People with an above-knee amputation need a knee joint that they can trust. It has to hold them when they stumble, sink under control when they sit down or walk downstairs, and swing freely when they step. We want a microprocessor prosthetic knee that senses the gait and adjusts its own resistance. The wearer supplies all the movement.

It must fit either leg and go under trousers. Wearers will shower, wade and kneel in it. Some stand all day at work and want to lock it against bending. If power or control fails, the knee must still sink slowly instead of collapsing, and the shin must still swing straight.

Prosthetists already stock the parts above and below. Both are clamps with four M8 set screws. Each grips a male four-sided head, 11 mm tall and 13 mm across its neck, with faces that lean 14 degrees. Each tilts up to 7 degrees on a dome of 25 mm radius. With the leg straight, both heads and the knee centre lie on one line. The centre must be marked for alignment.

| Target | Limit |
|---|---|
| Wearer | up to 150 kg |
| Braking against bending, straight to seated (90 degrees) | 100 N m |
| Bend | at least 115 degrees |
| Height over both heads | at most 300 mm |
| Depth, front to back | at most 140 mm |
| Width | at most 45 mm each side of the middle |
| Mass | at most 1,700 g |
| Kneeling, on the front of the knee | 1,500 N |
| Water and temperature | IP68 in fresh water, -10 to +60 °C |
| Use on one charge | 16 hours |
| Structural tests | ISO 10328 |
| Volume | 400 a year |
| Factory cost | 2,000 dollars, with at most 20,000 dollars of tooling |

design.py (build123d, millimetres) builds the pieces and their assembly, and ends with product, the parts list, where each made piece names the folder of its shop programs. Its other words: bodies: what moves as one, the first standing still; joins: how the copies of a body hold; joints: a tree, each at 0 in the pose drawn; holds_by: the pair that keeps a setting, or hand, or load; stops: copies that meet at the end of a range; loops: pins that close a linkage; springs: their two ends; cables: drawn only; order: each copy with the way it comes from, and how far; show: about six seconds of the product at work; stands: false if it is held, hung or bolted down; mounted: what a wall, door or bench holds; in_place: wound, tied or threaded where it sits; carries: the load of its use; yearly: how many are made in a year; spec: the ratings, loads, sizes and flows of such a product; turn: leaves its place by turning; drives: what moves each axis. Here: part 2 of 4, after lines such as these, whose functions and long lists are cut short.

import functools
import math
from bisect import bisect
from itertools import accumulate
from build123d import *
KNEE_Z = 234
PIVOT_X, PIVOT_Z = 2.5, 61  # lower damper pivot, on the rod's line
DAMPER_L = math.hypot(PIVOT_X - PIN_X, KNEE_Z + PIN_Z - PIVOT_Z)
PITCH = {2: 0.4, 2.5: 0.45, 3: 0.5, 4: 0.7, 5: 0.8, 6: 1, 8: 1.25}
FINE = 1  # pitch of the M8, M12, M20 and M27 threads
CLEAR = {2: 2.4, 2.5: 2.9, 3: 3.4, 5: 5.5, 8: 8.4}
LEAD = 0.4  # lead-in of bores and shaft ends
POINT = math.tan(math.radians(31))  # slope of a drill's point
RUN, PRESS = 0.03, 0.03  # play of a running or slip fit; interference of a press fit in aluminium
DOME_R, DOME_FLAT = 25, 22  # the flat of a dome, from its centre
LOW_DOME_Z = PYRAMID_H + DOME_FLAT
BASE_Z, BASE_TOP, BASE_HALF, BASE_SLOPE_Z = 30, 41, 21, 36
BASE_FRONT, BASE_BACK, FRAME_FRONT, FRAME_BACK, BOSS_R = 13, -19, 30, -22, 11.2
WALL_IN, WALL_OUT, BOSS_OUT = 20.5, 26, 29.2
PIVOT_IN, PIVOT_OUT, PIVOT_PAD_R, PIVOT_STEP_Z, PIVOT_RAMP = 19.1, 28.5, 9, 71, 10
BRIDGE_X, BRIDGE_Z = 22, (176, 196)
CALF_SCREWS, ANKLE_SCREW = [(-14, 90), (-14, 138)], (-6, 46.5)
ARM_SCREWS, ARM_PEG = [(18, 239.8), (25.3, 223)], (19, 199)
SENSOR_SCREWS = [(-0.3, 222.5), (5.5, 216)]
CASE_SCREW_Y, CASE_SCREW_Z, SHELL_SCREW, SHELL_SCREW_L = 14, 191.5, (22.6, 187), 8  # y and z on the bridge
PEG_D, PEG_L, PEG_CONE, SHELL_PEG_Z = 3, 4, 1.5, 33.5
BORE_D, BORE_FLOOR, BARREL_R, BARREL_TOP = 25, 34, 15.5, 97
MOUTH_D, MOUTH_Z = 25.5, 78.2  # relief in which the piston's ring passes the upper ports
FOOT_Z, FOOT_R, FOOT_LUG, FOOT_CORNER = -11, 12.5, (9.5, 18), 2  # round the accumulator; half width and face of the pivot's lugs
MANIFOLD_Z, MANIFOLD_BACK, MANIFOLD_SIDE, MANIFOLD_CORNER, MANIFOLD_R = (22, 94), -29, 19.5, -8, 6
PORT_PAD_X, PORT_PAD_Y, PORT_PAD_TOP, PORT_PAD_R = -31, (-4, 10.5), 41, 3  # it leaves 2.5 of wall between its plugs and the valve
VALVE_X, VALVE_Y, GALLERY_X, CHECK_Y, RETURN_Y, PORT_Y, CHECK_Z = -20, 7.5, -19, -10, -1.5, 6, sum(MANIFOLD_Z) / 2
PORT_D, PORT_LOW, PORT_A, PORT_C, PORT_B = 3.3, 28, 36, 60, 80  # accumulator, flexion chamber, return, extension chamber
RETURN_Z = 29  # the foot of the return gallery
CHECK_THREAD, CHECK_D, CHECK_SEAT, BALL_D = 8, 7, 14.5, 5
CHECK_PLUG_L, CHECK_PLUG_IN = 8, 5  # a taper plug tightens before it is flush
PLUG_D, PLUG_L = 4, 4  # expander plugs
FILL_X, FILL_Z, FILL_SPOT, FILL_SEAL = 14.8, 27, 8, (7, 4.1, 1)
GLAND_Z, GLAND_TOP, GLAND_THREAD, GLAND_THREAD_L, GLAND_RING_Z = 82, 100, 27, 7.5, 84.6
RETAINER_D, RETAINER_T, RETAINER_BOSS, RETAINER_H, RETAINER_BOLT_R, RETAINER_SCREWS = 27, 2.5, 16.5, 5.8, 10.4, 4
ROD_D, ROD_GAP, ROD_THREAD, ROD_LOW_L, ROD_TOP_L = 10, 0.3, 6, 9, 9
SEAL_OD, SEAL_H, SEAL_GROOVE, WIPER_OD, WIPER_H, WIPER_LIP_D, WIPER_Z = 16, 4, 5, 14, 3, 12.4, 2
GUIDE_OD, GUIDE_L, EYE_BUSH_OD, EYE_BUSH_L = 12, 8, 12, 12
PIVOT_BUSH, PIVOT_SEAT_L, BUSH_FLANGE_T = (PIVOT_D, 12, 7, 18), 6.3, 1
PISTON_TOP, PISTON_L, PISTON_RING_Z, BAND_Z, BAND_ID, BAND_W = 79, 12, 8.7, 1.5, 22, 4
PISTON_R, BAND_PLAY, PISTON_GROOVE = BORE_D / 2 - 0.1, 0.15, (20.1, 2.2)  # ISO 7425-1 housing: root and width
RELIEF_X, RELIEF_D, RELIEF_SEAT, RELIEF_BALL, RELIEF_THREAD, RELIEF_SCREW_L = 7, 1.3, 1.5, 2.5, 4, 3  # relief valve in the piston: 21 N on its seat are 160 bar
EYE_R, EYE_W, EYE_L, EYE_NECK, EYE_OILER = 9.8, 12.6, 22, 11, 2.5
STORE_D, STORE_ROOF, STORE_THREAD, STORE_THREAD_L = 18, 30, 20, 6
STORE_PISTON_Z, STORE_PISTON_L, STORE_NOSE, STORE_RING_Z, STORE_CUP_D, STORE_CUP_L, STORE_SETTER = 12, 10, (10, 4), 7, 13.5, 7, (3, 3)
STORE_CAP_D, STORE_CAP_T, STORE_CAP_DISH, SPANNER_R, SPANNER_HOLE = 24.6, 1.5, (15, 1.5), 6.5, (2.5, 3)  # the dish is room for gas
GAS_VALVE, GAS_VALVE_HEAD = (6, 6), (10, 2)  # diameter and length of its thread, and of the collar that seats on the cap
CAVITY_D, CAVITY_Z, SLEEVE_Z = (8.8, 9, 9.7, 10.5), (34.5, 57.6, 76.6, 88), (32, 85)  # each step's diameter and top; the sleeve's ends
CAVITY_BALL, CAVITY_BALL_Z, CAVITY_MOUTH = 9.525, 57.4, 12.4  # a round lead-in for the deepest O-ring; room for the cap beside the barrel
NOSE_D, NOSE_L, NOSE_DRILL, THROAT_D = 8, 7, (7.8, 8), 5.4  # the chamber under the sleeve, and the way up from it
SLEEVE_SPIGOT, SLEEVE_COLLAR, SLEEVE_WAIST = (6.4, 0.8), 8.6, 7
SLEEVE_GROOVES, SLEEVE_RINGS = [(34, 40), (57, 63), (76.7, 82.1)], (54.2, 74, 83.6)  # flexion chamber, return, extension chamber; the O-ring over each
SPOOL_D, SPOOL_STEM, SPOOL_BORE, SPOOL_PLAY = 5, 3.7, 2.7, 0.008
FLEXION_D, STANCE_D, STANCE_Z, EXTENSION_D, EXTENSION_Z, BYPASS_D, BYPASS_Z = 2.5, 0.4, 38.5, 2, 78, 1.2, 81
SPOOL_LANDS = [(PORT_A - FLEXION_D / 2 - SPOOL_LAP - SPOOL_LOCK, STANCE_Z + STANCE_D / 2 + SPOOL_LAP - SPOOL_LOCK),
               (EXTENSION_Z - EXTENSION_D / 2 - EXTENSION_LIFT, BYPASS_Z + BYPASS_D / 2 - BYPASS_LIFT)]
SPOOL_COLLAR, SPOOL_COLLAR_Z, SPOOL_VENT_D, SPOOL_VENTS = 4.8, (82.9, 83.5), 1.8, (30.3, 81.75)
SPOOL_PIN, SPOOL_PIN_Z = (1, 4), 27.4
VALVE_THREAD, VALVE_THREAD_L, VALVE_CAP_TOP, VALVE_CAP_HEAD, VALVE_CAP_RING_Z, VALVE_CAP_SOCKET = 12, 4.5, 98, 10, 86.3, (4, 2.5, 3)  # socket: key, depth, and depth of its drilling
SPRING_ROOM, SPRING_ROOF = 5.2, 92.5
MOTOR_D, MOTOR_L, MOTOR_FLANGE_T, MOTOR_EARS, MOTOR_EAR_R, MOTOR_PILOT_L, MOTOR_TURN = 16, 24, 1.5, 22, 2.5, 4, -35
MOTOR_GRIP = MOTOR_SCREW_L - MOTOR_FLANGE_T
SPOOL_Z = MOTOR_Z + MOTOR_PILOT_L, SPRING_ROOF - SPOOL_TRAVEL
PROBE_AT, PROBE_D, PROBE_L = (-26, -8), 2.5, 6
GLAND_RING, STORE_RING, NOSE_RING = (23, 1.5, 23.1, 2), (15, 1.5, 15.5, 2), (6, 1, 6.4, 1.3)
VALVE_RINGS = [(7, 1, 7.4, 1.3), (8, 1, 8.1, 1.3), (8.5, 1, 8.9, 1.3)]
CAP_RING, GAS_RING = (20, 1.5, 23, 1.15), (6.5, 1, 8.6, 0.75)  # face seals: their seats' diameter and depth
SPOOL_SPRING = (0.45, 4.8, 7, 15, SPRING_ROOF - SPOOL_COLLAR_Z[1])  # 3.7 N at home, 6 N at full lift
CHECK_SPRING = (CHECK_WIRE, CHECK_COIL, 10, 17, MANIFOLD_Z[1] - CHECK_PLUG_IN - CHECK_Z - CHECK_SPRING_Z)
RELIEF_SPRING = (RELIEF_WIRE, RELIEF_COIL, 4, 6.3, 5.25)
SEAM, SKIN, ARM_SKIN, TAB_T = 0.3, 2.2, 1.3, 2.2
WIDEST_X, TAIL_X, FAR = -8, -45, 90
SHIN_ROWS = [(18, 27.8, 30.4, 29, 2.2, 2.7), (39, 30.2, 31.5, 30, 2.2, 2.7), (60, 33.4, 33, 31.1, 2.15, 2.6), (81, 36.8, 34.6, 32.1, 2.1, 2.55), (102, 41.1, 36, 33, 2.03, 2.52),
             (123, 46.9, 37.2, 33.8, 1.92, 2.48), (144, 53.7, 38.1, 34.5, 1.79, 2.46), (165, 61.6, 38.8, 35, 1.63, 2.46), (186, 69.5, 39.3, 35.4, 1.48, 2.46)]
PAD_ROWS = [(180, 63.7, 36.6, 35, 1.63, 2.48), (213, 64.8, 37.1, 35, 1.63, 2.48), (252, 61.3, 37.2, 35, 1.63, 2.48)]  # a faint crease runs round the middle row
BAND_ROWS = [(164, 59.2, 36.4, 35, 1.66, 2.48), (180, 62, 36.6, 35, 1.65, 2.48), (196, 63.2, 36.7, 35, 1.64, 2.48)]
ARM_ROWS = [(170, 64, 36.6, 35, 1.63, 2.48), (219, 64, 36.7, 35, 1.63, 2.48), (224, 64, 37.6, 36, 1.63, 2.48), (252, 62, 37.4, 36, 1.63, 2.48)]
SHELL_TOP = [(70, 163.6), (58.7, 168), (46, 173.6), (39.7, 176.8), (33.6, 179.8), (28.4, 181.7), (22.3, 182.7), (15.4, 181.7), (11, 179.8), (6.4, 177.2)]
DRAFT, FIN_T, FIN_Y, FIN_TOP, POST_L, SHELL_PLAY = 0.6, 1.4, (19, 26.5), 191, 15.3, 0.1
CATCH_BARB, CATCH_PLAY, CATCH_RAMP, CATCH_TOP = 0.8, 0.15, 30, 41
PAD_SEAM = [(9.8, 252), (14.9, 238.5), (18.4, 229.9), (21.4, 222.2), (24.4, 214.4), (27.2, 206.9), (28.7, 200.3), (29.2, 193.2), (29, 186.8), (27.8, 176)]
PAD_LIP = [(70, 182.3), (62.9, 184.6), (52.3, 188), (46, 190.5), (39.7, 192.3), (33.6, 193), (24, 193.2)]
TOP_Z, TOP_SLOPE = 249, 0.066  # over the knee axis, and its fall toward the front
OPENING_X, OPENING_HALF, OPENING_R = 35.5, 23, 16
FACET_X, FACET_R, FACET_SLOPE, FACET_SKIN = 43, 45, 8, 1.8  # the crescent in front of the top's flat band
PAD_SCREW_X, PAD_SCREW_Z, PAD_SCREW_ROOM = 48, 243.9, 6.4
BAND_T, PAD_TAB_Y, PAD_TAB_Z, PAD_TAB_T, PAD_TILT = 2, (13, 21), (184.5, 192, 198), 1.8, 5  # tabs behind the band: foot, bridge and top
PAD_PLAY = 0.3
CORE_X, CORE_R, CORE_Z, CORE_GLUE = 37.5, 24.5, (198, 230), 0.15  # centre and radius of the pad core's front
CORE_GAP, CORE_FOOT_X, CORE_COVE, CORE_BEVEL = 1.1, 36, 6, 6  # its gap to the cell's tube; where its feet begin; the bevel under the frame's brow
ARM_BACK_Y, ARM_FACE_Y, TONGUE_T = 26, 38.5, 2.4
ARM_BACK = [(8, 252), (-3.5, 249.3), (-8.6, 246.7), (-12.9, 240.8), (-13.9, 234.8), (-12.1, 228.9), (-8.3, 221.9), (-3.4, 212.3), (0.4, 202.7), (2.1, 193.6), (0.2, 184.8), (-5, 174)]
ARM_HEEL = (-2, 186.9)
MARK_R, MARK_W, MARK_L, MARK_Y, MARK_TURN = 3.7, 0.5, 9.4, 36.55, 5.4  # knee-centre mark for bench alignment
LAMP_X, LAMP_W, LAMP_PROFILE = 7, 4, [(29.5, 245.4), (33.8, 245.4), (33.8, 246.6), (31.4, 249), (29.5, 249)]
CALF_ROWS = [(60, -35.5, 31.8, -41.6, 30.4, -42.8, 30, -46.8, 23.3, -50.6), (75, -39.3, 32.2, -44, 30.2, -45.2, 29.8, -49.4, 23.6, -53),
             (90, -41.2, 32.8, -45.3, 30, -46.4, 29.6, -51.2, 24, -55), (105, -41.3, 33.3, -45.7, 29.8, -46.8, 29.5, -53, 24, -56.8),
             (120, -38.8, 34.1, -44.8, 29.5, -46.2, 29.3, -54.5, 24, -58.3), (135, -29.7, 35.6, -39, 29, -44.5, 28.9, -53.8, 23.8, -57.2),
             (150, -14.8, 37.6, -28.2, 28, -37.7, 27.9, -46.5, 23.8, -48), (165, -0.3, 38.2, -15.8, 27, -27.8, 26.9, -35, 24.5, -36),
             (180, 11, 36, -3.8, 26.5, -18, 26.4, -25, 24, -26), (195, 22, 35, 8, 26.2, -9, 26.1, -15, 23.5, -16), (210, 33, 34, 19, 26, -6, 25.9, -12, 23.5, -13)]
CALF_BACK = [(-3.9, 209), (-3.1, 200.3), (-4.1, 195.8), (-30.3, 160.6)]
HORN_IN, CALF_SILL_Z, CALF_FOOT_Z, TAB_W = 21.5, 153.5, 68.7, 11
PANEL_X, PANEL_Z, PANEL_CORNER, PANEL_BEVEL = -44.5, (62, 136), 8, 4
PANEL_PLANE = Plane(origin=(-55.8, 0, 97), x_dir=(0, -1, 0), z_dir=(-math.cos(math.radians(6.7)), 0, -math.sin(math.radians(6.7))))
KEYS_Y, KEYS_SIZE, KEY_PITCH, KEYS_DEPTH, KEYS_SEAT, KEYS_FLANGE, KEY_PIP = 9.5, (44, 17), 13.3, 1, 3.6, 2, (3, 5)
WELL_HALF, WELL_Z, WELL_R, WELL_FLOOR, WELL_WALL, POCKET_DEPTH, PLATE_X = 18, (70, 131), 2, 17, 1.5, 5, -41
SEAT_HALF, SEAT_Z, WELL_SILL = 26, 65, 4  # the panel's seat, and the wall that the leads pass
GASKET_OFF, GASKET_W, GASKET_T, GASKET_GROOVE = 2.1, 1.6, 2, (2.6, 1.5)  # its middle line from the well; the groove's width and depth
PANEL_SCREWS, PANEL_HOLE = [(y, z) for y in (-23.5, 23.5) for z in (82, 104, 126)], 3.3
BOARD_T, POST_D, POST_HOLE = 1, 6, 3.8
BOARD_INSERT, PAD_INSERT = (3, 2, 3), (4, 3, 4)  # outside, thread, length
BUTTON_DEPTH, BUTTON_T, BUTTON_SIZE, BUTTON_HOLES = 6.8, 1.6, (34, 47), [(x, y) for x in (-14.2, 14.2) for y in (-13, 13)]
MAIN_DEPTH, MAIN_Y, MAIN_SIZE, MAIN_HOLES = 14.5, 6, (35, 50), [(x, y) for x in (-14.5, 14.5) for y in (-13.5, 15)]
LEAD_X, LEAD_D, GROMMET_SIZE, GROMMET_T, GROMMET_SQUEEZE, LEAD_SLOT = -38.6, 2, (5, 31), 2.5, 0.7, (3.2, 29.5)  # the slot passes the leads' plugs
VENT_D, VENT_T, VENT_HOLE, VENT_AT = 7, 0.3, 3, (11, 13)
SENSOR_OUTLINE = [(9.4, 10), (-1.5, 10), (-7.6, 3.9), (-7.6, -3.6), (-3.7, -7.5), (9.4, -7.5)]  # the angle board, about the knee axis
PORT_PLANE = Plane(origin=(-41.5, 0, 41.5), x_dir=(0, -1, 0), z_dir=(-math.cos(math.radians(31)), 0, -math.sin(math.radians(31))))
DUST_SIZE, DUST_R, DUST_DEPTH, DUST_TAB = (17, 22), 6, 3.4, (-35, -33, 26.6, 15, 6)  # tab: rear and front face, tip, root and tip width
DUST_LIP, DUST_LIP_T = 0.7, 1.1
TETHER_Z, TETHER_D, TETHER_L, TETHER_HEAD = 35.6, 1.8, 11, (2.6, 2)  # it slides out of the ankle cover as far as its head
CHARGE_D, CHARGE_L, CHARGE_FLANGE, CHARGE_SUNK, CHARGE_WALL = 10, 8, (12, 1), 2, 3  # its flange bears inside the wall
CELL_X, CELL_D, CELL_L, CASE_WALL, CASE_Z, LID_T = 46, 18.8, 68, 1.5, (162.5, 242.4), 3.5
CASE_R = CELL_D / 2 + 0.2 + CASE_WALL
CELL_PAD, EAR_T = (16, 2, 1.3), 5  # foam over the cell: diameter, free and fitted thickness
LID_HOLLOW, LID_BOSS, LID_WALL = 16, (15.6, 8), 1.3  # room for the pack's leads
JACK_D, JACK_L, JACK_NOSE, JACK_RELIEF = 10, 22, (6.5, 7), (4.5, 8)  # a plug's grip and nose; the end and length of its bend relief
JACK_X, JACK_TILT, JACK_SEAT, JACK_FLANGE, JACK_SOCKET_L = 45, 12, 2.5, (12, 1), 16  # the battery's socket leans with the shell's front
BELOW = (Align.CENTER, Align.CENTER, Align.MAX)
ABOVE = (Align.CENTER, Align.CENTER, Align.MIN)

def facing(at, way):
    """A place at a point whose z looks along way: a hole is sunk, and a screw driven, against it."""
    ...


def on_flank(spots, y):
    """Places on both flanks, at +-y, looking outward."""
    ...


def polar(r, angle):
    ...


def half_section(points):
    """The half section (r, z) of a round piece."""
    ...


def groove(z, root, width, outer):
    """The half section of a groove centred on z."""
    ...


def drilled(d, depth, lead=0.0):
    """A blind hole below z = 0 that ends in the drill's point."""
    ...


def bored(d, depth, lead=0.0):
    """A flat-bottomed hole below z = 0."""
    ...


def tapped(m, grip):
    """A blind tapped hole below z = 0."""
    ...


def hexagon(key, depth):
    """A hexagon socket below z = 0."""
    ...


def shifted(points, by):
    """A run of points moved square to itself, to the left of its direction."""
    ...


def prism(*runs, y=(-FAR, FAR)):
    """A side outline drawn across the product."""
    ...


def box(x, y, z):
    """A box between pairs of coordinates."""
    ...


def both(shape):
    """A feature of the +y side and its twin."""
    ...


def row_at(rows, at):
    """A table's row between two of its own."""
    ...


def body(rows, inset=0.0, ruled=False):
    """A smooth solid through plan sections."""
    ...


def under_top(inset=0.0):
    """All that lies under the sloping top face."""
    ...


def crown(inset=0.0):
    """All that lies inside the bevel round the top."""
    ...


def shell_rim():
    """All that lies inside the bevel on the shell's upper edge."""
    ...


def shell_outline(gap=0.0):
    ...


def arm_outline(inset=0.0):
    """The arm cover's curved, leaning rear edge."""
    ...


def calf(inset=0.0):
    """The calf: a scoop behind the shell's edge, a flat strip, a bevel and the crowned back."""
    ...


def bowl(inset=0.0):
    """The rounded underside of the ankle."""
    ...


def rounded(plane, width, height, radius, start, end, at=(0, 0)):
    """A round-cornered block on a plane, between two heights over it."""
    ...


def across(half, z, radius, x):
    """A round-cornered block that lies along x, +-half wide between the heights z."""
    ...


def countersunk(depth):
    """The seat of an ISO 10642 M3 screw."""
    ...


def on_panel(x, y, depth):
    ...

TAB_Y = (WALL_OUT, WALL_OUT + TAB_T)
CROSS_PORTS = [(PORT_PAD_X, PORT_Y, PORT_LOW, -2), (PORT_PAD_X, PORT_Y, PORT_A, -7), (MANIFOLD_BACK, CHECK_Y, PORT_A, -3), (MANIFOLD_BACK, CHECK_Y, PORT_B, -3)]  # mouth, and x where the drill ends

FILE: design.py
SIDE_PORTS = [(-MANIFOLD_SIDE, PORT_C, VALVE_Y), (MANIFOLD_SIDE, RETURN_Z, RETURN_Y), (MANIFOLD_SIDE, PORT_B, CHECK_Y)]  # y of the mouth, z, and y where the drill ends; the return gallery joins the first two
MOTOR_HOLES = [(VALVE_X + x, VALVE_Y + y) for x, y in (polar(MOTOR_EARS / 2, MOTOR_TURN + s * 90) for s in (1, -1))]
PLUG_SEATS = ([facing((x, y, z), (-1, 0, 0)) for x, y, z, _ in CROSS_PORTS] + [facing((GALLERY_X, y, z), (0, y, 0)) for y, z, _ in SIDE_PORTS]
              + [facing((GALLERY_X, RETURN_Y, MANIFOLD_Z[0]), (0, 0, -1))])
DRILLINGS = [(PORT_D, end - x) for x, _, _, end in CROSS_PORTS] + [(PORT_D, abs(end - y)) for y, _, end in SIDE_PORTS] + [(PORT_D, PORT_C - MANIFOLD_Z[0])]
CHECK_DEPTH = MANIFOLD_Z[1] - CHECK_Z - CHECK_SEAT - (CHECK_D - PORT_D) / 2 * POINT
GLAND_MOUTH, STORE_MOUTH = GLAND_THREAD_L + 2 * FINE, STORE_THREAD_L + 2 * FINE
RING_LEAD = 0.5 * math.sqrt(3)  # length of an O-ring's 30 degree lead-in, for 1 on the diameter


def foot_outline():
    """The accumulator's barrel, drawn out into the pivot's two lugs."""
    corner = Vector(FOOT_LUG)
    touch = math.degrees(math.atan2(corner.Y, corner.X) - math.acos(FOOT_R / corner.length))
    with BuildSketch() as outline:
        with BuildLine():
            front, back = [CenterArc((0, 0), FOOT_R, turn - touch, 2 * touch) for turn in (0, 180)]
            Polyline(front @ 1, corner, (-corner.X, corner.Y), back @ 0)
            Polyline(back @ 1, -corner, (corner.X, -corner.Y), front @ 0)
        make_face()
        fillet(outline.vertices().filter_by(lambda v: abs(v.Y) > FOOT_R), FOOT_CORNER)
    return outline.sketch


def manifold_outline():
    """The barrel and the valve block behind it."""
    corner = Vector(MANIFOLD_CORNER, MANIFOLD_SIDE)
    touch = math.degrees(math.atan2(corner.Y, corner.X) - math.acos(BARREL_R / corner.length))
    with BuildSketch() as outline:
        with BuildLine():
            barrel = CenterArc((0, 0), BARREL_R, -touch, 2 * touch)
            Polyline(barrel @ 1, corner, (PORT_PAD_X, corner.Y), (PORT_PAD_X, -corner.Y), (corner.X, -corner.Y), barrel @ 0)
        make_face()
        fillet(outline.vertices().filter_by(lambda v: v.X <= MANIFOLD_CORNER), MANIFOLD_R)
    return outline.sketch


def port_pad_outline():
    """What stands on the valve block's back, seen along x."""
    with BuildSketch() as outline:
        with Locations((PORT_PAD_Y[0], MANIFOLD_Z[0])):
            Rectangle(PORT_PAD_Y[1] - PORT_PAD_Y[0], PORT_PAD_TOP - MANIFOLD_Z[0], align=Align.MIN)
        fillet(outline.vertices().group_by(Axis.Y)[-1], PORT_PAD_R)
    return outline.sketch


def valve_cavity():
    """From the cap's thread down to the motor's pilot, with a lead-in for each O-ring."""
    (low, high), (floor, first, second, third), (a, b, c, d) = MANIFOLD_Z, [d / 2 for d in CAVITY_D], CAVITY_Z
    core, thread_end = (VALVE_THREAD - FINE) / 2, high - VALVE_THREAD_L
    with BuildPart() as cavity:
        revolve(half_section([(0, BARREL_TOP), (CAVITY_MOUTH / 2, BARREL_TOP), (CAVITY_MOUTH / 2, high), (VALVE_THREAD / 2, high), (VALVE_THREAD / 2, thread_end), (core, thread_end), (core, d),
                              (third, d - 2 * RING_LEAD * (core - third)), (third, c), (second, c - 2 * RING_LEAD * (third - second)), (second, b), (first, b), (first, a), (floor, a),
                              (floor, SLEEVE_Z[0]), (THROAT_D / 2, SLEEVE_Z[0]), (THROAT_D / 2, low + NOSE_L), (NOSE_D / 2, low + NOSE_L), (NOSE_D / 2, low + 2 * RING_LEAD * LEAD),
                              (NOSE_D / 2 + LEAD, low), (0, low)]), Axis.Z)
        with Locations((0, 0, CAVITY_BALL_Z)):
            Sphere(CAVITY_BALL / 2)
            Cylinder(CAVITY_BALL / 2, CAVITY_BALL / 2, align=ABOVE)
        with Locations(facing((0, 0, low), (0, 0, -1))):
            add(drilled(*NOSE_DRILL))
    return cavity.part


def make_cylinder_body():
    low, high = MANIFOLD_Z
    with BuildPart() as housing:
        extrude(Plane.XY.offset(FOOT_Z) * foot_outline(), amount=low - FOOT_Z, dir=(0, 0, 1))
        extrude(Plane.XY.offset(low) * manifold_outline(), amount=high - low, dir=(0, 0, 1))
        add(box((PORT_PAD_X, MANIFOLD_BACK), (-FAR, FAR), MANIFOLD_Z), mode=Mode.SUBTRACT)  # room for the calf cover
        extrude(Plane.YZ.offset(PORT_PAD_X) * port_pad_outline(), amount=MANIFOLD_BACK - PORT_PAD_X, dir=(1, 0, 0))
        with Locations((0, 0, high)):
            Cylinder(BARREL_R, BARREL_TOP - high, rotation=(0, 0, 180), align=ABOVE)
        core = (GLAND_THREAD - FINE) / 2
        revolve(half_section([(0, BARREL_TOP), (GLAND_THREAD / 2, BARREL_TOP), (GLAND_THREAD / 2, BARREL_TOP - GLAND_THREAD_L), (core, BARREL_TOP - GLAND_THREAD_L), (core, BARREL_TOP - GLAND_MOUTH),
                              (MOUTH_D / 2, BARREL_TOP - GLAND_MOUTH - RING_LEAD * (2 * core - MOUTH_D)), (MOUTH_D / 2, MOUTH_Z), (BORE_D / 2, MOUTH_Z - RING_LEAD * (MOUTH_D - BORE_D)),
                              (BORE_D / 2, BORE_FLOOR), (0, BORE_FLOOR)]), Axis.Z, mode=Mode.SUBTRACT)
        core, mouth = (STORE_THREAD - FINE) / 2, FOOT_Z + STORE_MOUTH
        revolve(half_section([(0, FOOT_Z), (STORE_THREAD / 2, FOOT_Z), (STORE_THREAD / 2, FOOT_Z + STORE_THREAD_L), (core, FOOT_Z + STORE_THREAD_L), (core, mouth),
                              (STORE_D / 2, mouth + RING_LEAD), (STORE_D / 2, STORE_ROOF), (0, STORE_ROOF)]), Axis.Z, mode=Mode.SUBTRACT)
        with Locations(facing((0, 0, FOOT_Z), (0, 0, -1))):
            add(bored(*CAP_RING[2:]), mode=Mode.SUBTRACT)
        with Locations(*on_flank([(0, 0)], FOOT_LUG[1])):
            add(bored(PIVOT_BUSH[1], PIVOT_SEAT_L, LEAD), mode=Mode.SUBTRACT)
        with Locations((VALVE_X, VALVE_Y, 0)):
            add(valve_cavity(), mode=Mode.SUBTRACT)
        with Locations(*[facing((x, y, low), (0, 0, -1)) for x, y in MOTOR_HOLES]):
            add(tapped(2, MOTOR_GRIP), mode=Mode.SUBTRACT)
        with Locations(facing((*PROBE_AT, low), (0, 0, -1))):
            add(drilled(PROBE_D, PROBE_L), mode=Mode.SUBTRACT)
        with Locations(facing((GALLERY_X, CHECK_Y, low), (0, 0, -1)), (GALLERY_X, CHECK_Y, high)):  # the balls seat on the drill's cone
            add(drilled(CHECK_D, CHECK_DEPTH), mode=Mode.SUBTRACT)
            add(bored(CHECK_THREAD, CHECK_PLUG_L), mode=Mode.SUBTRACT)
        with Locations((GALLERY_X, CHECK_Y, CHECK_Z)):
            Cylinder(PORT_D / 2, high - low, mode=Mode.SUBTRACT)
        for seat, drilling in zip(PLUG_SEATS, DRILLINGS):
            with Locations(seat):
                add([bored(PLUG_D, PLUG_L), drilled(*drilling)], mode=Mode.SUBTRACT)
        with Locations(facing((FILL_X, 0, FILL_Z), (1, 0, 0))):  # filling port
            Cylinder(FILL_SPOT / 2, 2, align=ABOVE, mode=Mode.SUBTRACT)
            Cylinder(2, FILL_X, align=BELOW, mode=Mode.SUBTRACT)
    return housing.part


GLAND = [(0, GLAND_Z), (MOUTH_D / 2 - RUN - LEAD, GLAND_Z), (MOUTH_D / 2 - RUN, GLAND_Z + LEAD), (MOUTH_D / 2 - RUN, BARREL_TOP - GLAND_THREAD_L + 0.3), (GLAND_THREAD / 2, BARREL_TOP - GLAND_THREAD_L + 1.3),
         (GLAND_THREAD / 2, BARREL_TOP - 1.85), (12.7, BARREL_TOP - 1.85), (12.7, BARREL_TOP), (BARREL_R, BARREL_TOP), (BARREL_R, GLAND_TOP - LEAD), (BARREL_R - LEAD, GLAND_TOP), (0, GLAND_TOP)]
RETAINER_GRIP = 6 - RETAINER_T


def make_gland():
    with BuildPart() as gland:
        revolve(half_section(GLAND), Axis.Z)
        revolve(groove(GLAND_RING_Z, *GLAND_RING[2:], BORE_D), Axis.Z, mode=Mode.SUBTRACT)
        with Locations(facing((0, 0, GLAND_Z), (0, 0, -1))):
            add(bored(GUIDE_OD, GUIDE_L, LEAD), mode=Mode.SUBTRACT)
            add(bored(ROD_D + ROD_GAP, GLAND_TOP - GLAND_Z), mode=Mode.SUBTRACT)
        with Locations((0, 0, GLAND_TOP)):
            add(bored(SEAL_OD, SEAL_GROOVE, LEAD), mode=Mode.SUBTRACT)
            with PolarLocations(RETAINER_BOLT_R, RETAINER_SCREWS):  # a pin spanner turns the gland by these
                add(tapped(2, RETAINER_GRIP), mode=Mode.SUBTRACT)
    return gland.part


RETAINER = [(0, 0), (RETAINER_D / 2, 0), (RETAINER_D / 2, RETAINER_T), (RETAINER_BOSS / 2, RETAINER_T), (RETAINER_BOSS / 2, RETAINER_H - LEAD), (RETAINER_BOSS / 2 - LEAD, RETAINER_H), (0, RETAINER_H)]


def make_seal_retainer():
    with BuildPart() as retainer:
        revolve(half_section(RETAINER), Axis.Z)
        with Locations((0, 0, RETAINER_H)):
            CounterBoreHole((ROD_D + ROD_GAP) / 2, WIPER_LIP_D / 2, RETAINER_H - WIPER_Z)
        with Locations((0, 0, WIPER_Z)):  # the wiper's closed groove
            Cylinder(WIPER_OD / 2, WIPER_H, align=ABOVE, mode=Mode.SUBTRACT)
        with PolarLocations(RETAINER_BOLT_R, RETAINER_SCREWS):
            Cylinder(CLEAR[2] / 2, RETAINER_T, align=ABOVE, mode=Mode.SUBTRACT)
    return retainer.part


RELIEF_CORE = RELIEF_THREAD - PITCH[RELIEF_THREAD]
RELIEF_DEPTH, RELIEF_TAPPED = PISTON_L - RELIEF_SEAT - (RELIEF_CORE - RELIEF_D) / 2 * POINT, 5


def make_piston():
    with BuildPart() as piston:
        Cylinder(PISTON_R, PISTON_L, align=ABOVE)
        chamfer(piston.edges().filter_by(GeomType.CIRCLE), LEAD)
        revolve([groove(PISTON_RING_Z, *PISTON_GROOVE, BORE_D), groove(BAND_Z + BAND_W / 2, BAND_ID, BAND_W + BAND_PLAY, BORE_D)], Axis.Z, mode=Mode.SUBTRACT)
        Hole(ROD_THREAD / 2)
        with Locations((RELIEF_X, 0, PISTON_L)):  # the relief valve's ball seats on the drill's cone
            add([bored(RELIEF_D, PISTON_L), drilled(RELIEF_CORE, RELIEF_DEPTH), bored(RELIEF_THREAD, RELIEF_TAPPED)], mode=Mode.SUBTRACT)
    return piston.part


ROD_L = DAMPER_L - EYE_L - PISTON_TOP  # between its shoulders
ROD_RELIEF = 2.3, 1.5


def rod_end(length):
    r, (neck, width) = (ROD_D - RUN) / 2, ROD_RELIEF
    return [(r, -1), (r - LEAD, 0), (neck, 0), (neck, width), (ROD_THREAD / 2, width), (ROD_THREAD / 2, length - 0.7), (neck, length), (0, length)]


def make_piston_rod():
    with BuildPart() as rod:
        revolve(half_section([(r, -z) for r, z in rod_end(ROD_LOW_L)[::-1]] + [(r, ROD_L + z) for r, z in rod_end(ROD_TOP_L)]), Axis.Z)
    return rod.part


EYE_GRIP = ROD_TOP_L


def eye_outline():
    with BuildSketch() as outline:
        with BuildLine():
            foot = Vector(EYE_NECK / 2, -EYE_L)
            touch = math.degrees(math.atan2(foot.Y, foot.X) + math.acos(EYE_R / foot.length))
            head = CenterArc((0, 0), EYE_R, touch, 180 - 2 * touch)
            Polyline(head @ 1, (-foot.X, foot.Y), foot, head @ 0)
        make_face()
    return outline.sketch


def make_rod_eye():
    with BuildPart() as eye:
        extrude(Plane.XZ * eye_outline(), amount=EYE_W / 2, both=True)
        with Locations(*on_flank([(0, 0)], EYE_W / 2)):
            add(bored(EYE_BUSH_OD, EYE_W, LEAD), mode=Mode.SUBTRACT)
        with Locations(facing((0, 0, -EYE_L), (0, 0, -1))):
            add(tapped(ROD_THREAD, EYE_GRIP), mode=Mode.SUBTRACT)
        with Locations(facing((-EYE_R, 0, 0), (-1, 0, 0))):
            add(bored(EYE_OILER, EYE_R), mode=Mode.SUBTRACT)
    return eye.part


STORE_PISTON = [(0, 0), (STORE_D / 2 - 0.05 - LEAD, 0), (STORE_D / 2 - 0.05, LEAD), (STORE_D / 2 - 0.05, STORE_PISTON_L - LEAD), (STORE_D / 2 - 0.05 - LEAD, STORE_PISTON_L), (STORE_NOSE[0] / 2, STORE_PISTON_L),
                (STORE_NOSE[0] / 2, STORE_PISTON_L + STORE_NOSE[1]), (0, STORE_PISTON_L + STORE_NOSE[1])]


def make_accumulator_piston():
    with BuildPart() as piston:
        revolve(half_section(STORE_PISTON), Axis.Z)
        revolve(groove(STORE_RING_Z, *STORE_RING[2:], STORE_D), Axis.Z, mode=Mode.SUBTRACT)
        Cylinder(STORE_CUP_D / 2, STORE_CUP_L, align=ABOVE, mode=Mode.SUBTRACT)
        with Locations(facing((0, 0, STORE_CUP_L), (0, 0, -1))):  # for the rod that holds it 4 off its stop, 1 ml in reserve, while the damper is filled
            add(tapped(*STORE_SETTER), mode=Mode.SUBTRACT)
    return piston.part


STORE_CAP = [(0, -STORE_CAP_T), (STORE_CAP_D / 2, -STORE_CAP_T), (STORE_CAP_D / 2, 0), (9.2, 0), (9.2, 1.5), (STORE_THREAD / 2, 1.5), (STORE_THREAD / 2, STORE_THREAD_L - 0.8), (9.2, STORE_THREAD_L), (0, STORE_THREAD_L)]


def make_accumulator_cap():
    with BuildPart() as cap:
        revolve(half_section(STORE_CAP), Axis.Z)
        with Locations((0, 0, STORE_THREAD_L)):
            CounterBoreHole(GAS_VALVE[0] / 2, STORE_CAP_DISH[0] / 2, STORE_CAP_DISH[1])
        with Locations(*[facing((0, s * SPANNER_R, -STORE_CAP_T), (0, 0, -1)) for s in (1, -1)]):  # for a pin spanner
            add(drilled(*SPANNER_HOLE), mode=Mode.SUBTRACT)
    return cap.part


SLEEVE_R = [(d - RUN) / 2 for d in CAVITY_D[1:]]
SLEEVE_STEPS = [(SLEEVE_SPIGOT[0] / 2, SLEEVE_Z[0]), (SLEEVE_COLLAR / 2, SLEEVE_Z[0] + SLEEVE_SPIGOT[1]), *[(r, sum(span) / 2) for r, span in zip(SLEEVE_R, SLEEVE_GROOVES)]]  # radius, and where it begins

SLEEVE_HOLES = [(FLEXION_D, PORT_A, 0), (STANCE_D, STANCE_Z, 90),  # diameter, z, direction
                *[(d, z, turn) for d, z in ((EXTENSION_D, PORT_C), (EXTENSION_D, EXTENSION_Z), (BYPASS_D, BYPASS_Z)) for turn in (0, 90)]]


def make_valve_sleeve():
    """It stands on its spigot, round which lies its lowest O-ring."""
    with BuildPart() as sleeve:
        for r, z in SLEEVE_STEPS:
            with Locations((0, 0, z)):
                Cylinder(r, SLEEVE_Z[1] - z, align=ABOVE)
        chamfer(sleeve.edges().group_by(Axis.Z)[-1], LEAD)
        revolve([groove((low + high) / 2, SLEEVE_WAIST, high - low, VALVE_THREAD) for low, high in SLEEVE_GROOVES], Axis.Z, mode=Mode.SUBTRACT)
        revolve([groove(z, *size[2:], VALVE_THREAD) for z, size in zip(SLEEVE_RINGS, VALVE_RINGS)], Axis.Z, mode=Mode.SUBTRACT)
        Cylinder(SPOOL_D / 2, SLEEVE_Z[1], align=ABOVE, mode=Mode.SUBTRACT)
        for d, z, turn in SLEEVE_HOLES:
            with Locations(facing((0, 0, z), (*polar(1, turn), 0))):
                Cylinder(d / 2, VALVE_THREAD, mode=Mode.SUBTRACT)
    return sleeve.part


SPOOL_R = (SPOOL_D - SPOOL_PLAY) / 2  # lapped to its sleeve
SPOOL_HOLES = [(SPOOL_PIN[0], SPOOL_PIN_Z), *[(SPOOL_VENT_D, z) for z in SPOOL_VENTS]]


def make_valve_spool():
    """Its bore joins its two ends, and its waist has two equal shoulders, so that no pressure pushes it."""
    with BuildPart() as spool:
        for r, (low, high) in ((SPOOL_STEM / 2, SPOOL_Z), (SPOOL_COLLAR / 2, SPOOL_COLLAR_Z), *[(SPOOL_R, land) for land in SPOOL_LANDS]):
            with Locations((0, 0, low)):
                Cylinder(r, high - low, align=ABOVE)
        Cylinder(SPOOL_BORE / 2, SPRING_ROOF, align=ABOVE, mode=Mode.SUBTRACT)
        for d, z in SPOOL_HOLES:
            with Locations(facing((0, 0, z), (0, 1, 0))):
                Cylinder(d / 2, SPOOL_D, mode=Mode.SUBTRACT)
    return spool.part


VALVE_CAP_THREAD = MANIFOLD_Z[1] - VALVE_THREAD_L, MANIFOLD_Z[1] + 0.5
VALVE_CAP = [(0, SLEEVE_Z[1]), (SLEEVE_R[-1] - 0.2, SLEEVE_Z[1]), (SLEEVE_R[-1], SLEEVE_Z[1] + 0.2), (SLEEVE_R[-1], VALVE_CAP_THREAD[0]), (VALVE_THREAD / 2, VALVE_CAP_THREAD[0] + 0.7),
             (VALVE_THREAD / 2, VALVE_CAP_THREAD[1] - 0.7), (VALVE_CAP_HEAD / 2, VALVE_CAP_THREAD[1]), (VALVE_CAP_HEAD / 2, VALVE_CAP_TOP - LEAD), (VALVE_CAP_HEAD / 2 - LEAD, VALVE_CAP_TOP), (0, VALVE_CAP_TOP)]


def make_valve_cap():
    """Its thread takes up the sleeve's length; its roof seats the spring and stops the spool."""
    key, depth, drilling = VALVE_CAP_SOCKET
    with BuildPart() as cap:
        revolve(half_section(VALVE_CAP), Axis.Z)
        revolve(groove(VALVE_CAP_RING_Z, *VALVE_RINGS[-1][2:], VALVE_THREAD), Axis.Z, mode=Mode.SUBTRACT)
        Cylinder(SPRING_ROOM / 2, SPRING_ROOF, align=ABOVE, mode=Mode.SUBTRACT)
        with Locations((0, 0, VALVE_CAP_TOP)):
            add([hexagon(key, depth), drilled(key, drilling)], mode=Mode.SUBTRACT)
    return cap.part


def coil(spring):
    wire, outer, _, _, fitted = spring
    with BuildPart() as tube:
        Cylinder(outer / 2, fitted, align=ABOVE)
        Hole(outer / 2 - wire)
    return tube.part


def make_relief_spring():
    return coil(RELIEF_SPRING)


def make_spool_spring():
    return coil(SPOOL_SPRING)


def make_check_spring():
    return coil(CHECK_SPRING)


# ================================================================ covers
def shell_fins(outer, low):
    """Two ribs inside the shell, which rise as ears in front of the frame."""
    slope, sections = math.tan(math.radians(DRAFT)), []
    for z in (low, FIN_TOP):
        grow = slope * (FIN_TOP - z)
        back = FRAME_FRONT + slope * (z - BRIDGE_Z[0] - 2)
        x, y = (back, back + FIN_T + 2 * grow), (FIN_Y[0] - grow, outer + grow)
        sections.append(Wire.make_polygon([(x[0], y[0], z), (x[1], y[0], z), (x[1], y[1], z), (x[0], y[1], z)]))
    return both(Solid.make_loft(sections, True))


def shell_inside():
    """The hollow of the shell, relieved for the frame's corners."""
    with BuildPart() as inside:
        add(body(SHIN_ROWS, SKIN))
        for front, half, low in ((BASE_FRONT, WALL_OUT, BASE_SLOPE_Z - 2), (PIVOT_X + PIVOT_PAD_R, PIVOT_OUT, PIVOT_Z - PIVOT_PAD_R)):
            with BuildSketch(Plane.XY.offset(low)):
                Rectangle(2 * (front + SHELL_PLAY), 2 * (half + SHELL_PLAY))
            extrude(amount=PIVOT_STEP_Z + PIVOT_RAMP - low, taper=-DRAFT)
    return inside.part


def shell_catches():
    """Barbs that snap behind the ankle cover's tabs; a spatula in the seam lifts them off."""
    x, y, low, far = ANKLE_SCREW[0] - TAB_W / 2 - CATCH_PLAY, TAB_Y[1] - CATCH_BARB, SHIN_ROWS[0][0], 6
    with BuildPart() as catch:
        with BuildSketch(Plane.XY.offset(CATCH_TOP)):
            Polygon((x, y), (x, y + far), (x - 1 - far / math.tan(math.radians(CATCH_RAMP)), y + far), (x - 1, y), align=None)
        extrude(amount=low - CATCH_TOP, taper=-DRAFT)
    return both(catch.part)


def shell_post():
    """It bears on the frame's base, where its coned peg finds the hole."""
    r = PEG_D / 2 - 0.1
    post = half_section([(0, 0.5 - PEG_L), (0.5, 0.5 - PEG_L), (r, 0.5 + PEG_CONE - PEG_L), (r, 0), (r + 0.5, 0), (r + 0.7, POST_L), (0, POST_L)])
    return facing((BASE_FRONT, 0, SHELL_PEG_Z), (1, 0, 0)) * Solid.revolve(post, 360, Axis.Z)


SHELL_SEATS = [facing((FRAME_FRONT + FIN_T + 0.14, s * SHELL_SCREW[0], SHELL_SCREW[1]), (1, 0, 0)) for s in (1, -1)]


def make_shin_shell():
    """Moulded along z: its taper is its draft."""
    with BuildPart() as room:
        add(shell_inside())
        add(shell_fins(FAR, PIVOT_Z) + shell_catches(), mode=Mode.SUBTRACT)
    with BuildPart() as shell:
        add(body(SHIN_ROWS))
        add(shell_outline(), mode=Mode.INTERSECT)
        add(shell_rim(), mode=Mode.INTERSECT)
        add(room.part, mode=Mode.SUBTRACT)
        add(shell_fins(FIN_Y[1], BRIDGE_Z[0]))
        add(shell_post())
        with Locations(*SHELL_SEATS):
            Cylinder(CLEAR[3] / 2, 4 * FIN_T, mode=Mode.SUBTRACT)
    return shell.part


def core_outline():
    """An arch over the cell's tube, from one of the frame's arms to the other."""
    r, foot = CASE_R + CORE_GAP, Vector(CORE_FOOT_X - CELL_X, WALL_IN)
    touch = math.degrees(math.atan2(foot.Y, foot.X) - math.acos(r / foot.length))
    with BuildSketch() as outline:
        with BuildLine():
            back, hollow = CenterArc((CORE_X, 0), CORE_R, -90, 180), CenterArc((CELL_X, 0), r, -touch, 2 * touch)
            for s, end in ((-1, 0), (1, 1)):
                Polyline(back @ end, (FRAME_FRONT, s * CORE_R), (FRAME_FRONT, s * WALL_IN), (CORE_FOOT_X, s * WALL_IN), hollow @ end)
        make_face()
        fillet(outline.vertices().filter_by(lambda v: abs(v.X - CORE_FOOT_X) < 1e-3), CORE_COVE)
    return outline.sketch


def make_pad_core():
    """It leads a kneeling or falling wearer's weight round the cell into the frame."""
    low, high = CORE_Z
    with BuildPart() as arch:
        extrude(Plane.XY.offset(low) * core_outline(), amount=high - low, dir=(0, 0, 1))
        add(prism((FRAME_FRONT, high - CORE_BEVEL), (FRAME_FRONT + CORE_BEVEL, high), (FRAME_FRONT, high)), mode=Mode.SUBTRACT)
    return arch.part


def facet(inset=0.0):
    """What the crescent takes off the pad's top."""
    x, fall = FACET_X - FACET_R, math.tan(math.radians(FACET_SLOPE))
    top = facing((x, 0, TOP_Z - TOP_SLOPE * x - inset), (TOP_SLOPE, 0, 1))
    return top * Solid.revolve(half_section([(FACET_R - 10, 10 * fall), (FACET_R + 20, -20 * fall), (FACET_R + 20, 10), (FACET_R - 10, 10)]), 360, Axis.Z)


def pad_tabs():
    """They follow the inside of the band, and hang from the pad's wall."""
    foot, bridge, top = PAD_TAB_Z
    rows = [*BAND_ROWS, (top + 12, *BAND_ROWS[-1][1:])]
    with BuildPart() as tabs:
        add(body(rows, BAND_T + PAD_PLAY) & box((0, FAR), PAD_TAB_Y, (foot, top)))
        add(body(PAD_ROWS, SKIN / 2, ruled=True) & box((0, FAR), PAD_TAB_Y, (bridge, top)))
        add(body(rows, BAND_T + PAD_PLAY + PAD_TAB_T), mode=Mode.SUBTRACT)
    return both(tabs.part)


def make_knee_pad():
    with BuildPart() as room:
        add(body(PAD_ROWS, SKIN, ruled=True))
        add(crown(SKIN), mode=Mode.INTERSECT)
        add(under_top(SKIN), mode=Mode.INTERSECT)
        add([facet(FACET_SKIN), box((CORE_X, FAR), (-FAR, FAR), CORE_Z)], mode=Mode.SUBTRACT)
        with Locations((PAD_SCREW_X, 0, CASE_Z[1])):
            Cylinder(5, 10, align=ABOVE, mode=Mode.SUBTRACT)
    with BuildPart() as pad:
        add(body(PAD_ROWS, ruled=True))
        add(crown(), mode=Mode.INTERSECT)
        add(under_top(), mode=Mode.INTERSECT)
        add(prism(shifted(PAD_SEAM, SEAM), (FAR, 176), (FAR, 255)), mode=Mode.INTERSECT)
        add(prism(PAD_LIP, (0, 193), (0, 255), (FAR, 255)), mode=Mode.INTERSECT)
        add(room.part, mode=Mode.SUBTRACT)
        add(rounded(Plane.XY, 2 * OPENING_X, 2 * OPENING_HALF, OPENING_R, 240, 255), mode=Mode.SUBTRACT)  # the upper block turns in here
        add(facet(), mode=Mode.SUBTRACT)
        add(pad_tabs())
        with Locations((CORE_X, 0, CORE_Z[0])):  # the core's bed
            Cylinder(CORE_R + CORE_GLUE, CORE_Z[1] - CORE_Z[0] + CORE_GLUE, align=ABOVE, mode=Mode.SUBTRACT)
        with Locations((PAD_SCREW_X, 0, PAD_SCREW_Z)):
            Cylinder(PAD_SCREW_ROOM / 2, 5, align=ABOVE, mode=Mode.SUBTRACT)
            Cylinder(CLEAR[3] / 2, 10, mode=Mode.SUBTRACT)
    return pad.part


@functools.cache
def arm_cover():
    top = shifted(SHELL_TOP, -SEAM)
    seam_x = lambda z: row_at([(b, a) for a, b in PAD_SEAM[::-1]], z)[1]
    high, low = ARM_SCREWS[0][1] + 3.2, ARM_SCREWS[1][1] - 3.2
    with BuildPart() as room:
        add(body(ARM_ROWS, ARM_SKIN, ruled=True))
        add(arm_outline(ARM_SKIN), mode=Mode.INTERSECT)
        add(crown(ARM_SKIN), mode=Mode.INTERSECT)
        add(under_top(SKIN), mode=Mode.INTERSECT)
        add(prism((seam_x(high) - 2, high), (seam_x(low) - 2, low), (FAR, low), (FAR, high), y=(WALL_OUT, FAR)), mode=Mode.SUBTRACT)  # rib that carries the tongue
        with Locations(on_flank([ARM_PEG], WALL_OUT)[0]):
            Cylinder(2.5, 15, align=ABOVE, mode=Mode.SUBTRACT)
    with BuildPart() as cover:
        add(body(ARM_ROWS, ruled=True))
        add(arm_outline(), mode=Mode.INTERSECT)
        add(crown(), mode=Mode.INTERSECT)
        add(under_top(), mode=Mode.INTERSECT)
        add(prism(top, ARM_HEEL, (-FAR, ARM_HEEL[1]), (-FAR, 260), (FAR, 260)), mode=Mode.INTERSECT)
        add(prism(PAD_SEAM, (PAD_SEAM[-1][0], 160), (FAR, 160), (FAR, 255)), mode=Mode.SUBTRACT)
        add(room.part, mode=Mode.SUBTRACT)
        add(box((3.5, FAR), (0, WALL_OUT + SEAM), (160, 190)), mode=Mode.SUBTRACT)
        add(prism((seam_x(high) - 1.5, high), (seam_x(low) - 1.5, low), (ARM_SCREWS[1][0] + 3.2, low), (ARM_SCREWS[1][0] + 3.2, low + 5), (ARM_SCREWS[0][0] + 3.2, high),
                  y=(WALL_OUT, WALL_OUT + TONGUE_T)))  # tongue under the pad
        with Locations(*on_flank(ARM_SCREWS, WALL_OUT)[::2]):
            Cylinder(CLEAR[2.5] / 2, 2 * TONGUE_T + 0.2, mode=Mode.SUBTRACT)
        with Locations(on_flank([ARM_PEG], WALL_OUT)[0]):
            Cylinder(PEG_D / 2 - 0.1, PEG_L, align=BELOW)
        with BuildSketch(Plane(origin=(0, MARK_Y, KNEE_Z), x_dir=(*polar(1, -MARK_TURN), 0), z_dir=(*polar(1, 90 - MARK_TURN), 0))):
            Circle(MARK_R + MARK_W / 2)
            Circle(MARK_R - MARK_W / 2, mode=Mode.SUBTRACT)
            Rectangle(MARK_L, MARK_W)
            Rectangle(MARK_W, MARK_L)
        extrude(amount=2, mode=Mode.SUBTRACT)
    return cover.part


def make_left_arm_cover():
    (y0, z0), (y1, _) = LAMP_PROFILE[:2]
    with BuildPart() as cover:
        add(arm_cover())
        add(box((LAMP_X - LAMP_W / 2 - 0.05, LAMP_X + LAMP_W / 2 + 0.05), (y0 - 0.05, y1 + 0.05), (z0 - 1, TOP_Z + 1)), mode=Mode.SUBTRACT)
    return cover.part


def make_right_arm_cover():
    with BuildPart() as cover:
        mirror(arm_cover(), about=Plane.XZ)
    return cover.part


def make_lamp_window():
    with BuildPart() as window:
        with BuildSketch():
            Polygon(*[(y - LAMP_PROFILE[0][0], z - LAMP_PROFILE[0][1]) for y, z in LAMP_PROFILE], align=None)
        extrude(amount=LAMP_W)
    return window.part


def panel_outline(gap=0.0):
    """What the rear panel takes of the calf: square at the top, round and bevelled at its foot."""
    half, (low, high) = CALF_ROWS[0][4] + 1, PANEL_Z
    with BuildPart() as outline:
        for x, rise in ((PANEL_X, 0), (PANEL_X - 3 * PANEL_BEVEL, 2 * PANEL_BEVEL)):
            with BuildSketch(Plane.YZ.offset(x)) as section:
                with Locations((0, low + rise - gap)):
                    Rectangle(2 * (half + gap), high - low - rise + 2 * gap, align=(Align.CENTER, Align.MIN))
                fillet(section.vertices().group_by(Axis.Y)[0], PANEL_CORNER + gap)
        loft(ruled=True)
        extrude(outline.faces().sort_by(Axis.X)[0], amount=10)
    return outline.part


def well(grow=0.0):
    """The electronics well, with a floor that is parallel to the panel."""
    block = across(WELL_HALF + grow, (WELL_Z[0] - WELL_SILL * grow / WELL_WALL, WELL_Z[1] + grow), WELL_R + grow, (-FAR, 0))
    return block.split(PANEL_PLANE.offset(-WELL_FLOOR - grow))


def gasket_line(width):
    """A band round the well's mouth."""
    with BuildSketch() as band:
        for grow, mode in ((GASKET_OFF + width / 2, Mode.ADD), (GASKET_OFF - width / 2, Mode.SUBTRACT)):
            RectangleRounded(2 * (WELL_HALF + grow), WELL_Z[1] - WELL_Z[0] + 2 * grow, WELL_R + grow, mode=mode)
    return band.sketch


GASKET_PLANE = Plane(origin=(PANEL_X, 0, sum(WELL_Z) / 2), x_dir=(0, 1, 0), z_dir=(1, 0, 0))
GROMMET_Z = WELL_Z[0] - WELL_SILL


def make_calf_cover():
    tabs = [t for x, z in CALF_SCREWS for t in both(box((-FAR, x + TAB_W / 2), TAB_Y, (z - TAB_W / 2, z + TAB_W / 2)))]
    posts = [on_panel(x, MAIN_Y + y, MAIN_DEPTH + BOARD_T) for x, y in MAIN_HOLES]
    with BuildPart() as room:
        add(calf(SKIN))
        add(tabs, mode=Mode.SUBTRACT)
        add(box((-FAR, PLATE_X), (-FAR, FAR), (0, PANEL_Z[1] + SKIN)), mode=Mode.SUBTRACT)  # the panel's seat
        add(both(box((-FAR, CALF_BACK[-1][0] + 1), (HORN_IN, FAR), (PANEL_Z[1] + 6, 200))), mode=Mode.SUBTRACT)  # solid horns
        add(well(WELL_WALL), mode=Mode.SUBTRACT)
    with BuildPart() as front:
        add(shell_outline(SEAM))
        add(prism(shifted(ARM_BACK[6:-1], -SEAM), (SHELL_TOP[-1][0] - SEAM, SHELL_TOP[-1][1] - SEAM), (FAR, 160), (FAR, 225), y=(-FAR + 1, FAR - 1)))
        add(tabs, mode=Mode.SUBTRACT)
        add(well(WELL_WALL), mode=Mode.SUBTRACT)
    with BuildPart() as cover:
        add(calf())
        add(prism(*CALF_BACK, (-FAR, CALF_BACK[-1][1]), (-FAR, 220), (CALF_BACK[0][0], 220)), mode=Mode.SUBTRACT)
        add(box((-FAR, FAR), (-HORN_IN, HORN_IN), (CALF_SILL_Z, 220)), mode=Mode.SUBTRACT)
        add(box((-FAR, FAR), (-FAR, FAR), (CALF_BACK[0][1], 220)), mode=Mode.SUBTRACT)
        add(room.part, mode=Mode.SUBTRACT)
        add(front.part, mode=Mode.SUBTRACT)
        add(box((-FAR, PANEL_X), (-FAR, FAR), (0, PANEL_Z[1] + SEAM)), mode=Mode.SUBTRACT)
        add(both(box((-FAR, FAR), (SEAT_HALF, FAR), (0, CALF_FOOT_Z))), mode=Mode.SUBTRACT)
        add(box((-FAR, FAR), (-FAR, FAR), (0, SEAT_Z)), mode=Mode.SUBTRACT)
        add(well(), mode=Mode.SUBTRACT)
        extrude(GASKET_PLANE * gasket_line(GASKET_GROOVE[0]), amount=GASKET_GROOVE[1], dir=(1, 0, 0), mode=Mode.SUBTRACT)
        add(rounded(Plane.XY, *GROMMET_SIZE, 1, SEAT_Z - 1, GROMMET_Z + GROMMET_T, at=(LEAD_X, 0)), mode=Mode.SUBTRACT)  # water presses the seal onto this ledge
        add(rounded(Plane.XY, *LEAD_SLOT, 0.5, GROMMET_Z, WELL_Z[0] + 1, at=(LEAD_X, 0)), mode=Mode.SUBTRACT)
        with Locations(on_panel(*VENT_AT, WELL_FLOOR)):
            add(bored(VENT_HOLE, WELL_WALL + 0.5), mode=Mode.SUBTRACT)  # under the sounder's membrane
        with Locations(*posts):
            Cylinder(POST_D / 2, POST_HOLE + 1, align=BELOW)
            add(bored(BOARD_INSERT[0], POST_HOLE), mode=Mode.SUBTRACT)
        with Locations(*[facing((PLATE_X, y, z), (1, 0, 0)) for y, z in PANEL_SCREWS]):
            add(bored(CLEAR[2], 5), mode=Mode.SUBTRACT)
        with Locations(*on_flank(CALF_SCREWS, TAB_Y[1])):
            add(countersunk(TAB_T), mode=Mode.SUBTRACT)
    return cover.part


def keys_outline(grow, start, end):
    length, width = KEYS_SIZE
    return rounded(PANEL_PLANE, width + 2 * grow, length + 2 * grow, width, -end, -start, at=(0, KEYS_Y))


def make_rear_panel():
    with BuildPart() as panel:
        add(calf())
        add(panel_outline(), mode=Mode.INTERSECT)
        add(across(WELL_HALF, WELL_Z, WELL_R, (-FAR, 0)).split(PANEL_PLANE.offset(-POCKET_DEPTH), Keep.BOTTOM), mode=Mode.SUBTRACT)
        with Locations(*[on_panel(x, KEYS_Y + y, BUTTON_DEPTH) for x, y in BUTTON_HOLES]):
            Cylinder(POST_D / 2, BUTTON_DEPTH - POCKET_DEPTH + 0.2, align=ABOVE)
            Cylinder(BOARD_INSERT[0] / 2, POST_HOLE, align=ABOVE, mode=Mode.SUBTRACT)
        add(keys_outline(0.15, -5, BUTTON_DEPTH), mode=Mode.SUBTRACT)
        add(keys_outline(1.3, -5, KEYS_DEPTH + 0.4), mode=Mode.SUBTRACT)  # sunk rim round the keys
        add(keys_outline(KEYS_FLANGE + 0.3, KEYS_SEAT, 12), mode=Mode.SUBTRACT)
        with Locations(*[facing((PANEL_X, y, z), (1, 0, 0)) for y, z in PANEL_SCREWS]):
            add(bored(BOARD_INSERT[0], PANEL_HOLE), mode=Mode.SUBTRACT)
    return panel.part


def dust_lip(play=0.0):
    grow = DUST_LIP + play
    return rounded(PORT_PLANE, DUST_SIZE[0] + 2 * grow, DUST_SIZE[1] + 2 * grow, DUST_R + grow, -DUST_DEPTH, DUST_LIP_T + play - DUST_DEPTH)


TETHER = facing((DUST_TAB[0], 0, TETHER_Z), (1, 0, 0))


def make_ankle_cover():
    x, z = ANKLE_SCREW
    tabs = both(box((x - TAB_W / 2, x + TAB_W / 2), TAB_Y, (0, z + TAB_W / 2)))
    charge_face = DUST_DEPTH + CHARGE_SUNK
    with BuildPart() as room:
        add(bowl(SKIN))
        add(shell_outline(SEAM))
        add(tabs, mode=Mode.SUBTRACT)
        add(rounded(PORT_PLANE, DUST_SIZE[0] + 4.4, DUST_SIZE[1] + 4.4, DUST_R + 2.2, -DUST_DEPTH - 1.5, 5), mode=Mode.SUBTRACT)
        with Locations(PORT_PLANE.location):
            Cylinder(CHARGE_FLANGE[0] / 2 + 1.5, 2 * (charge_face + CHARGE_WALL), mode=Mode.SUBTRACT)
    with BuildPart() as cover:
        add(bowl())
        add(body(SHIN_ROWS[:5], 0.15), mode=Mode.INTERSECT)
        add(box((-FAR, FAR), (-FAR, FAR), (CALF_FOOT_Z - SEAM, 120)), mode=Mode.SUBTRACT)
        add(box((-FAR, PLATE_X + SEAM), (-FAR, FAR), (PANEL_Z[0] - SEAM, 120)), mode=Mode.SUBTRACT)
        add(room.part, mode=Mode.SUBTRACT)
        with Locations((0, 0, LOW_DOME_Z)):
            Sphere(DOME_R + 0.5, mode=Mode.SUBTRACT)  # the gap round the dome is the drain
        add([rounded(PORT_PLANE, *DUST_SIZE, DUST_R, -DUST_DEPTH, 5), dust_lip(0.1)], mode=Mode.SUBTRACT)
        add(box((DUST_TAB[0] - 3, DUST_TAB[1] + SEAM), (-DUST_TAB[3] / 2 - SEAM, DUST_TAB[3] / 2 + SEAM), (DUST_TAB[2], 35)), mode=Mode.SUBTRACT)
        with Locations(PORT_PLANE.location):
            add(bored(CHARGE_FLANGE[0] + 0.1, charge_face), mode=Mode.SUBTRACT)
            add(bored(CHARGE_D + 0.1, 12), mode=Mode.SUBTRACT)
        with Locations(TETHER):
            Cylinder(TETHER_D / 2 + 0.2, TETHER_L, align=ABOVE, mode=Mode.SUBTRACT)
        with Locations(*on_flank([ANKLE_SCREW], TAB_Y[1])):
            add(countersunk(TAB_T), mode=Mode.SUBTRACT)
    return cover.part


def make_battery_case():
    # Its apron is the band that shows under the knee pad
    ear_half = CASE_SCREW_Y + 4.2
    with BuildPart() as case:
        add(body(BAND_ROWS))
        add(prism(shifted(SHELL_TOP[:-2], -SEAM), (15, 200), (FAR, 200)), mode=Mode.INTERSECT)
        add(prism(shifted(PAD_LIP, SEAM), (24, 160), (FAR, 160)), mode=Mode.INTERSECT)
        add(prism(shifted(PAD_SEAM, SEAM), (FAR, 150), (FAR, 255)), mode=Mode.INTERSECT)
        add(body(BAND_ROWS, BAND_T).cut(box((CELL_X, FAR), (-6, 6), (171, 183)), box((FRAME_FRONT + 4, FAR), (-FAR, FAR), (180.5, 182.5))), mode=Mode.SUBTRACT)  # shelf and web to the tube
        with BuildSketch(Plane.XY.offset(CASE_Z[0])):
            with Locations((CELL_X, 0)):
                Circle(CASE_R)
        extrude(amount=CASE_Z[1] - CASE_Z[0] - 7)
        with Locations((CELL_X, 0, CASE_Z[1] - 7)):
            Cone(CASE_R, 5.5, 7, align=ABOVE)
        add(box((FRAME_FRONT, FRAME_FRONT + EAR_T), (-ear_half, ear_half), (180.5, CASE_SCREW_Z + 4)))
        add(box((FRAME_FRONT + 1, CELL_X), (-8, 8), (181, CASE_SCREW_Z + 3)))
        with Locations((CELL_X, 0, CASE_Z[0])):
            Cylinder(CELL_D / 2 + 0.2, LID_T + CELL_L + CELL_PAD[2], align=ABOVE, mode=Mode.SUBTRACT)
        with Locations((PAD_SCREW_X, 0, CASE_Z[1])):
            add(bored(PAD_INSERT[0], PAD_INSERT[2] + 1.3), mode=Mode.SUBTRACT)
        with Locations(*[facing((FRAME_FRONT + EAR_T, s * CASE_SCREW_Y, CASE_SCREW_Z), (1, 0, 0)) for s in (1, -1)]):
            add(bored(CLEAR[3], EAR_T), mode=Mode.SUBTRACT)
    return case.part


LID_JACK = Pos(JACK_X - CELL_X, 0, 0) * Rot(0, JACK_TILT, 0)


def make_battery_lid():
    with BuildPart() as lid:
        with Locations(LID_JACK):
            Cylinder(LID_BOSS[0] / 2, 2 * LID_BOSS[1])
        split(bisect_by=Plane.XY, keep=Keep.BOTTOM)
        Cylinder(CELL_D / 2 + 0.1, LID_T, align=ABOVE)
        chamfer(lid.edges().sort_by(Axis.Z)[-1], LEAD)
        with Locations((0, 0, LID_T)):
            add(bored(LID_HOLLOW, LID_T - LID_WALL), mode=Mode.SUBTRACT)
        with Locations(LID_JACK * Pos(0, 0, LID_T)):  # the socket's flange bears inside
            CounterBoreHole(JACK_D / 2 + 0.05, JACK_FLANGE[0] / 2 + 0.3, LID_T + JACK_SEAT, LID_T + LID_BOSS[1])
    return lid.part


def sensor_outline(grow=0.0):
    with BuildSketch() as outline:
        Polygon(*SENSOR_OUTLINE, align=None)
        fillet(outline.vertices(), 1)
        if grow:
            offset(amount=grow)
    return outline.sketch


SENSOR_HOLES = [(x, z - KNEE_Z) for x, z in SENSOR_SCREWS]
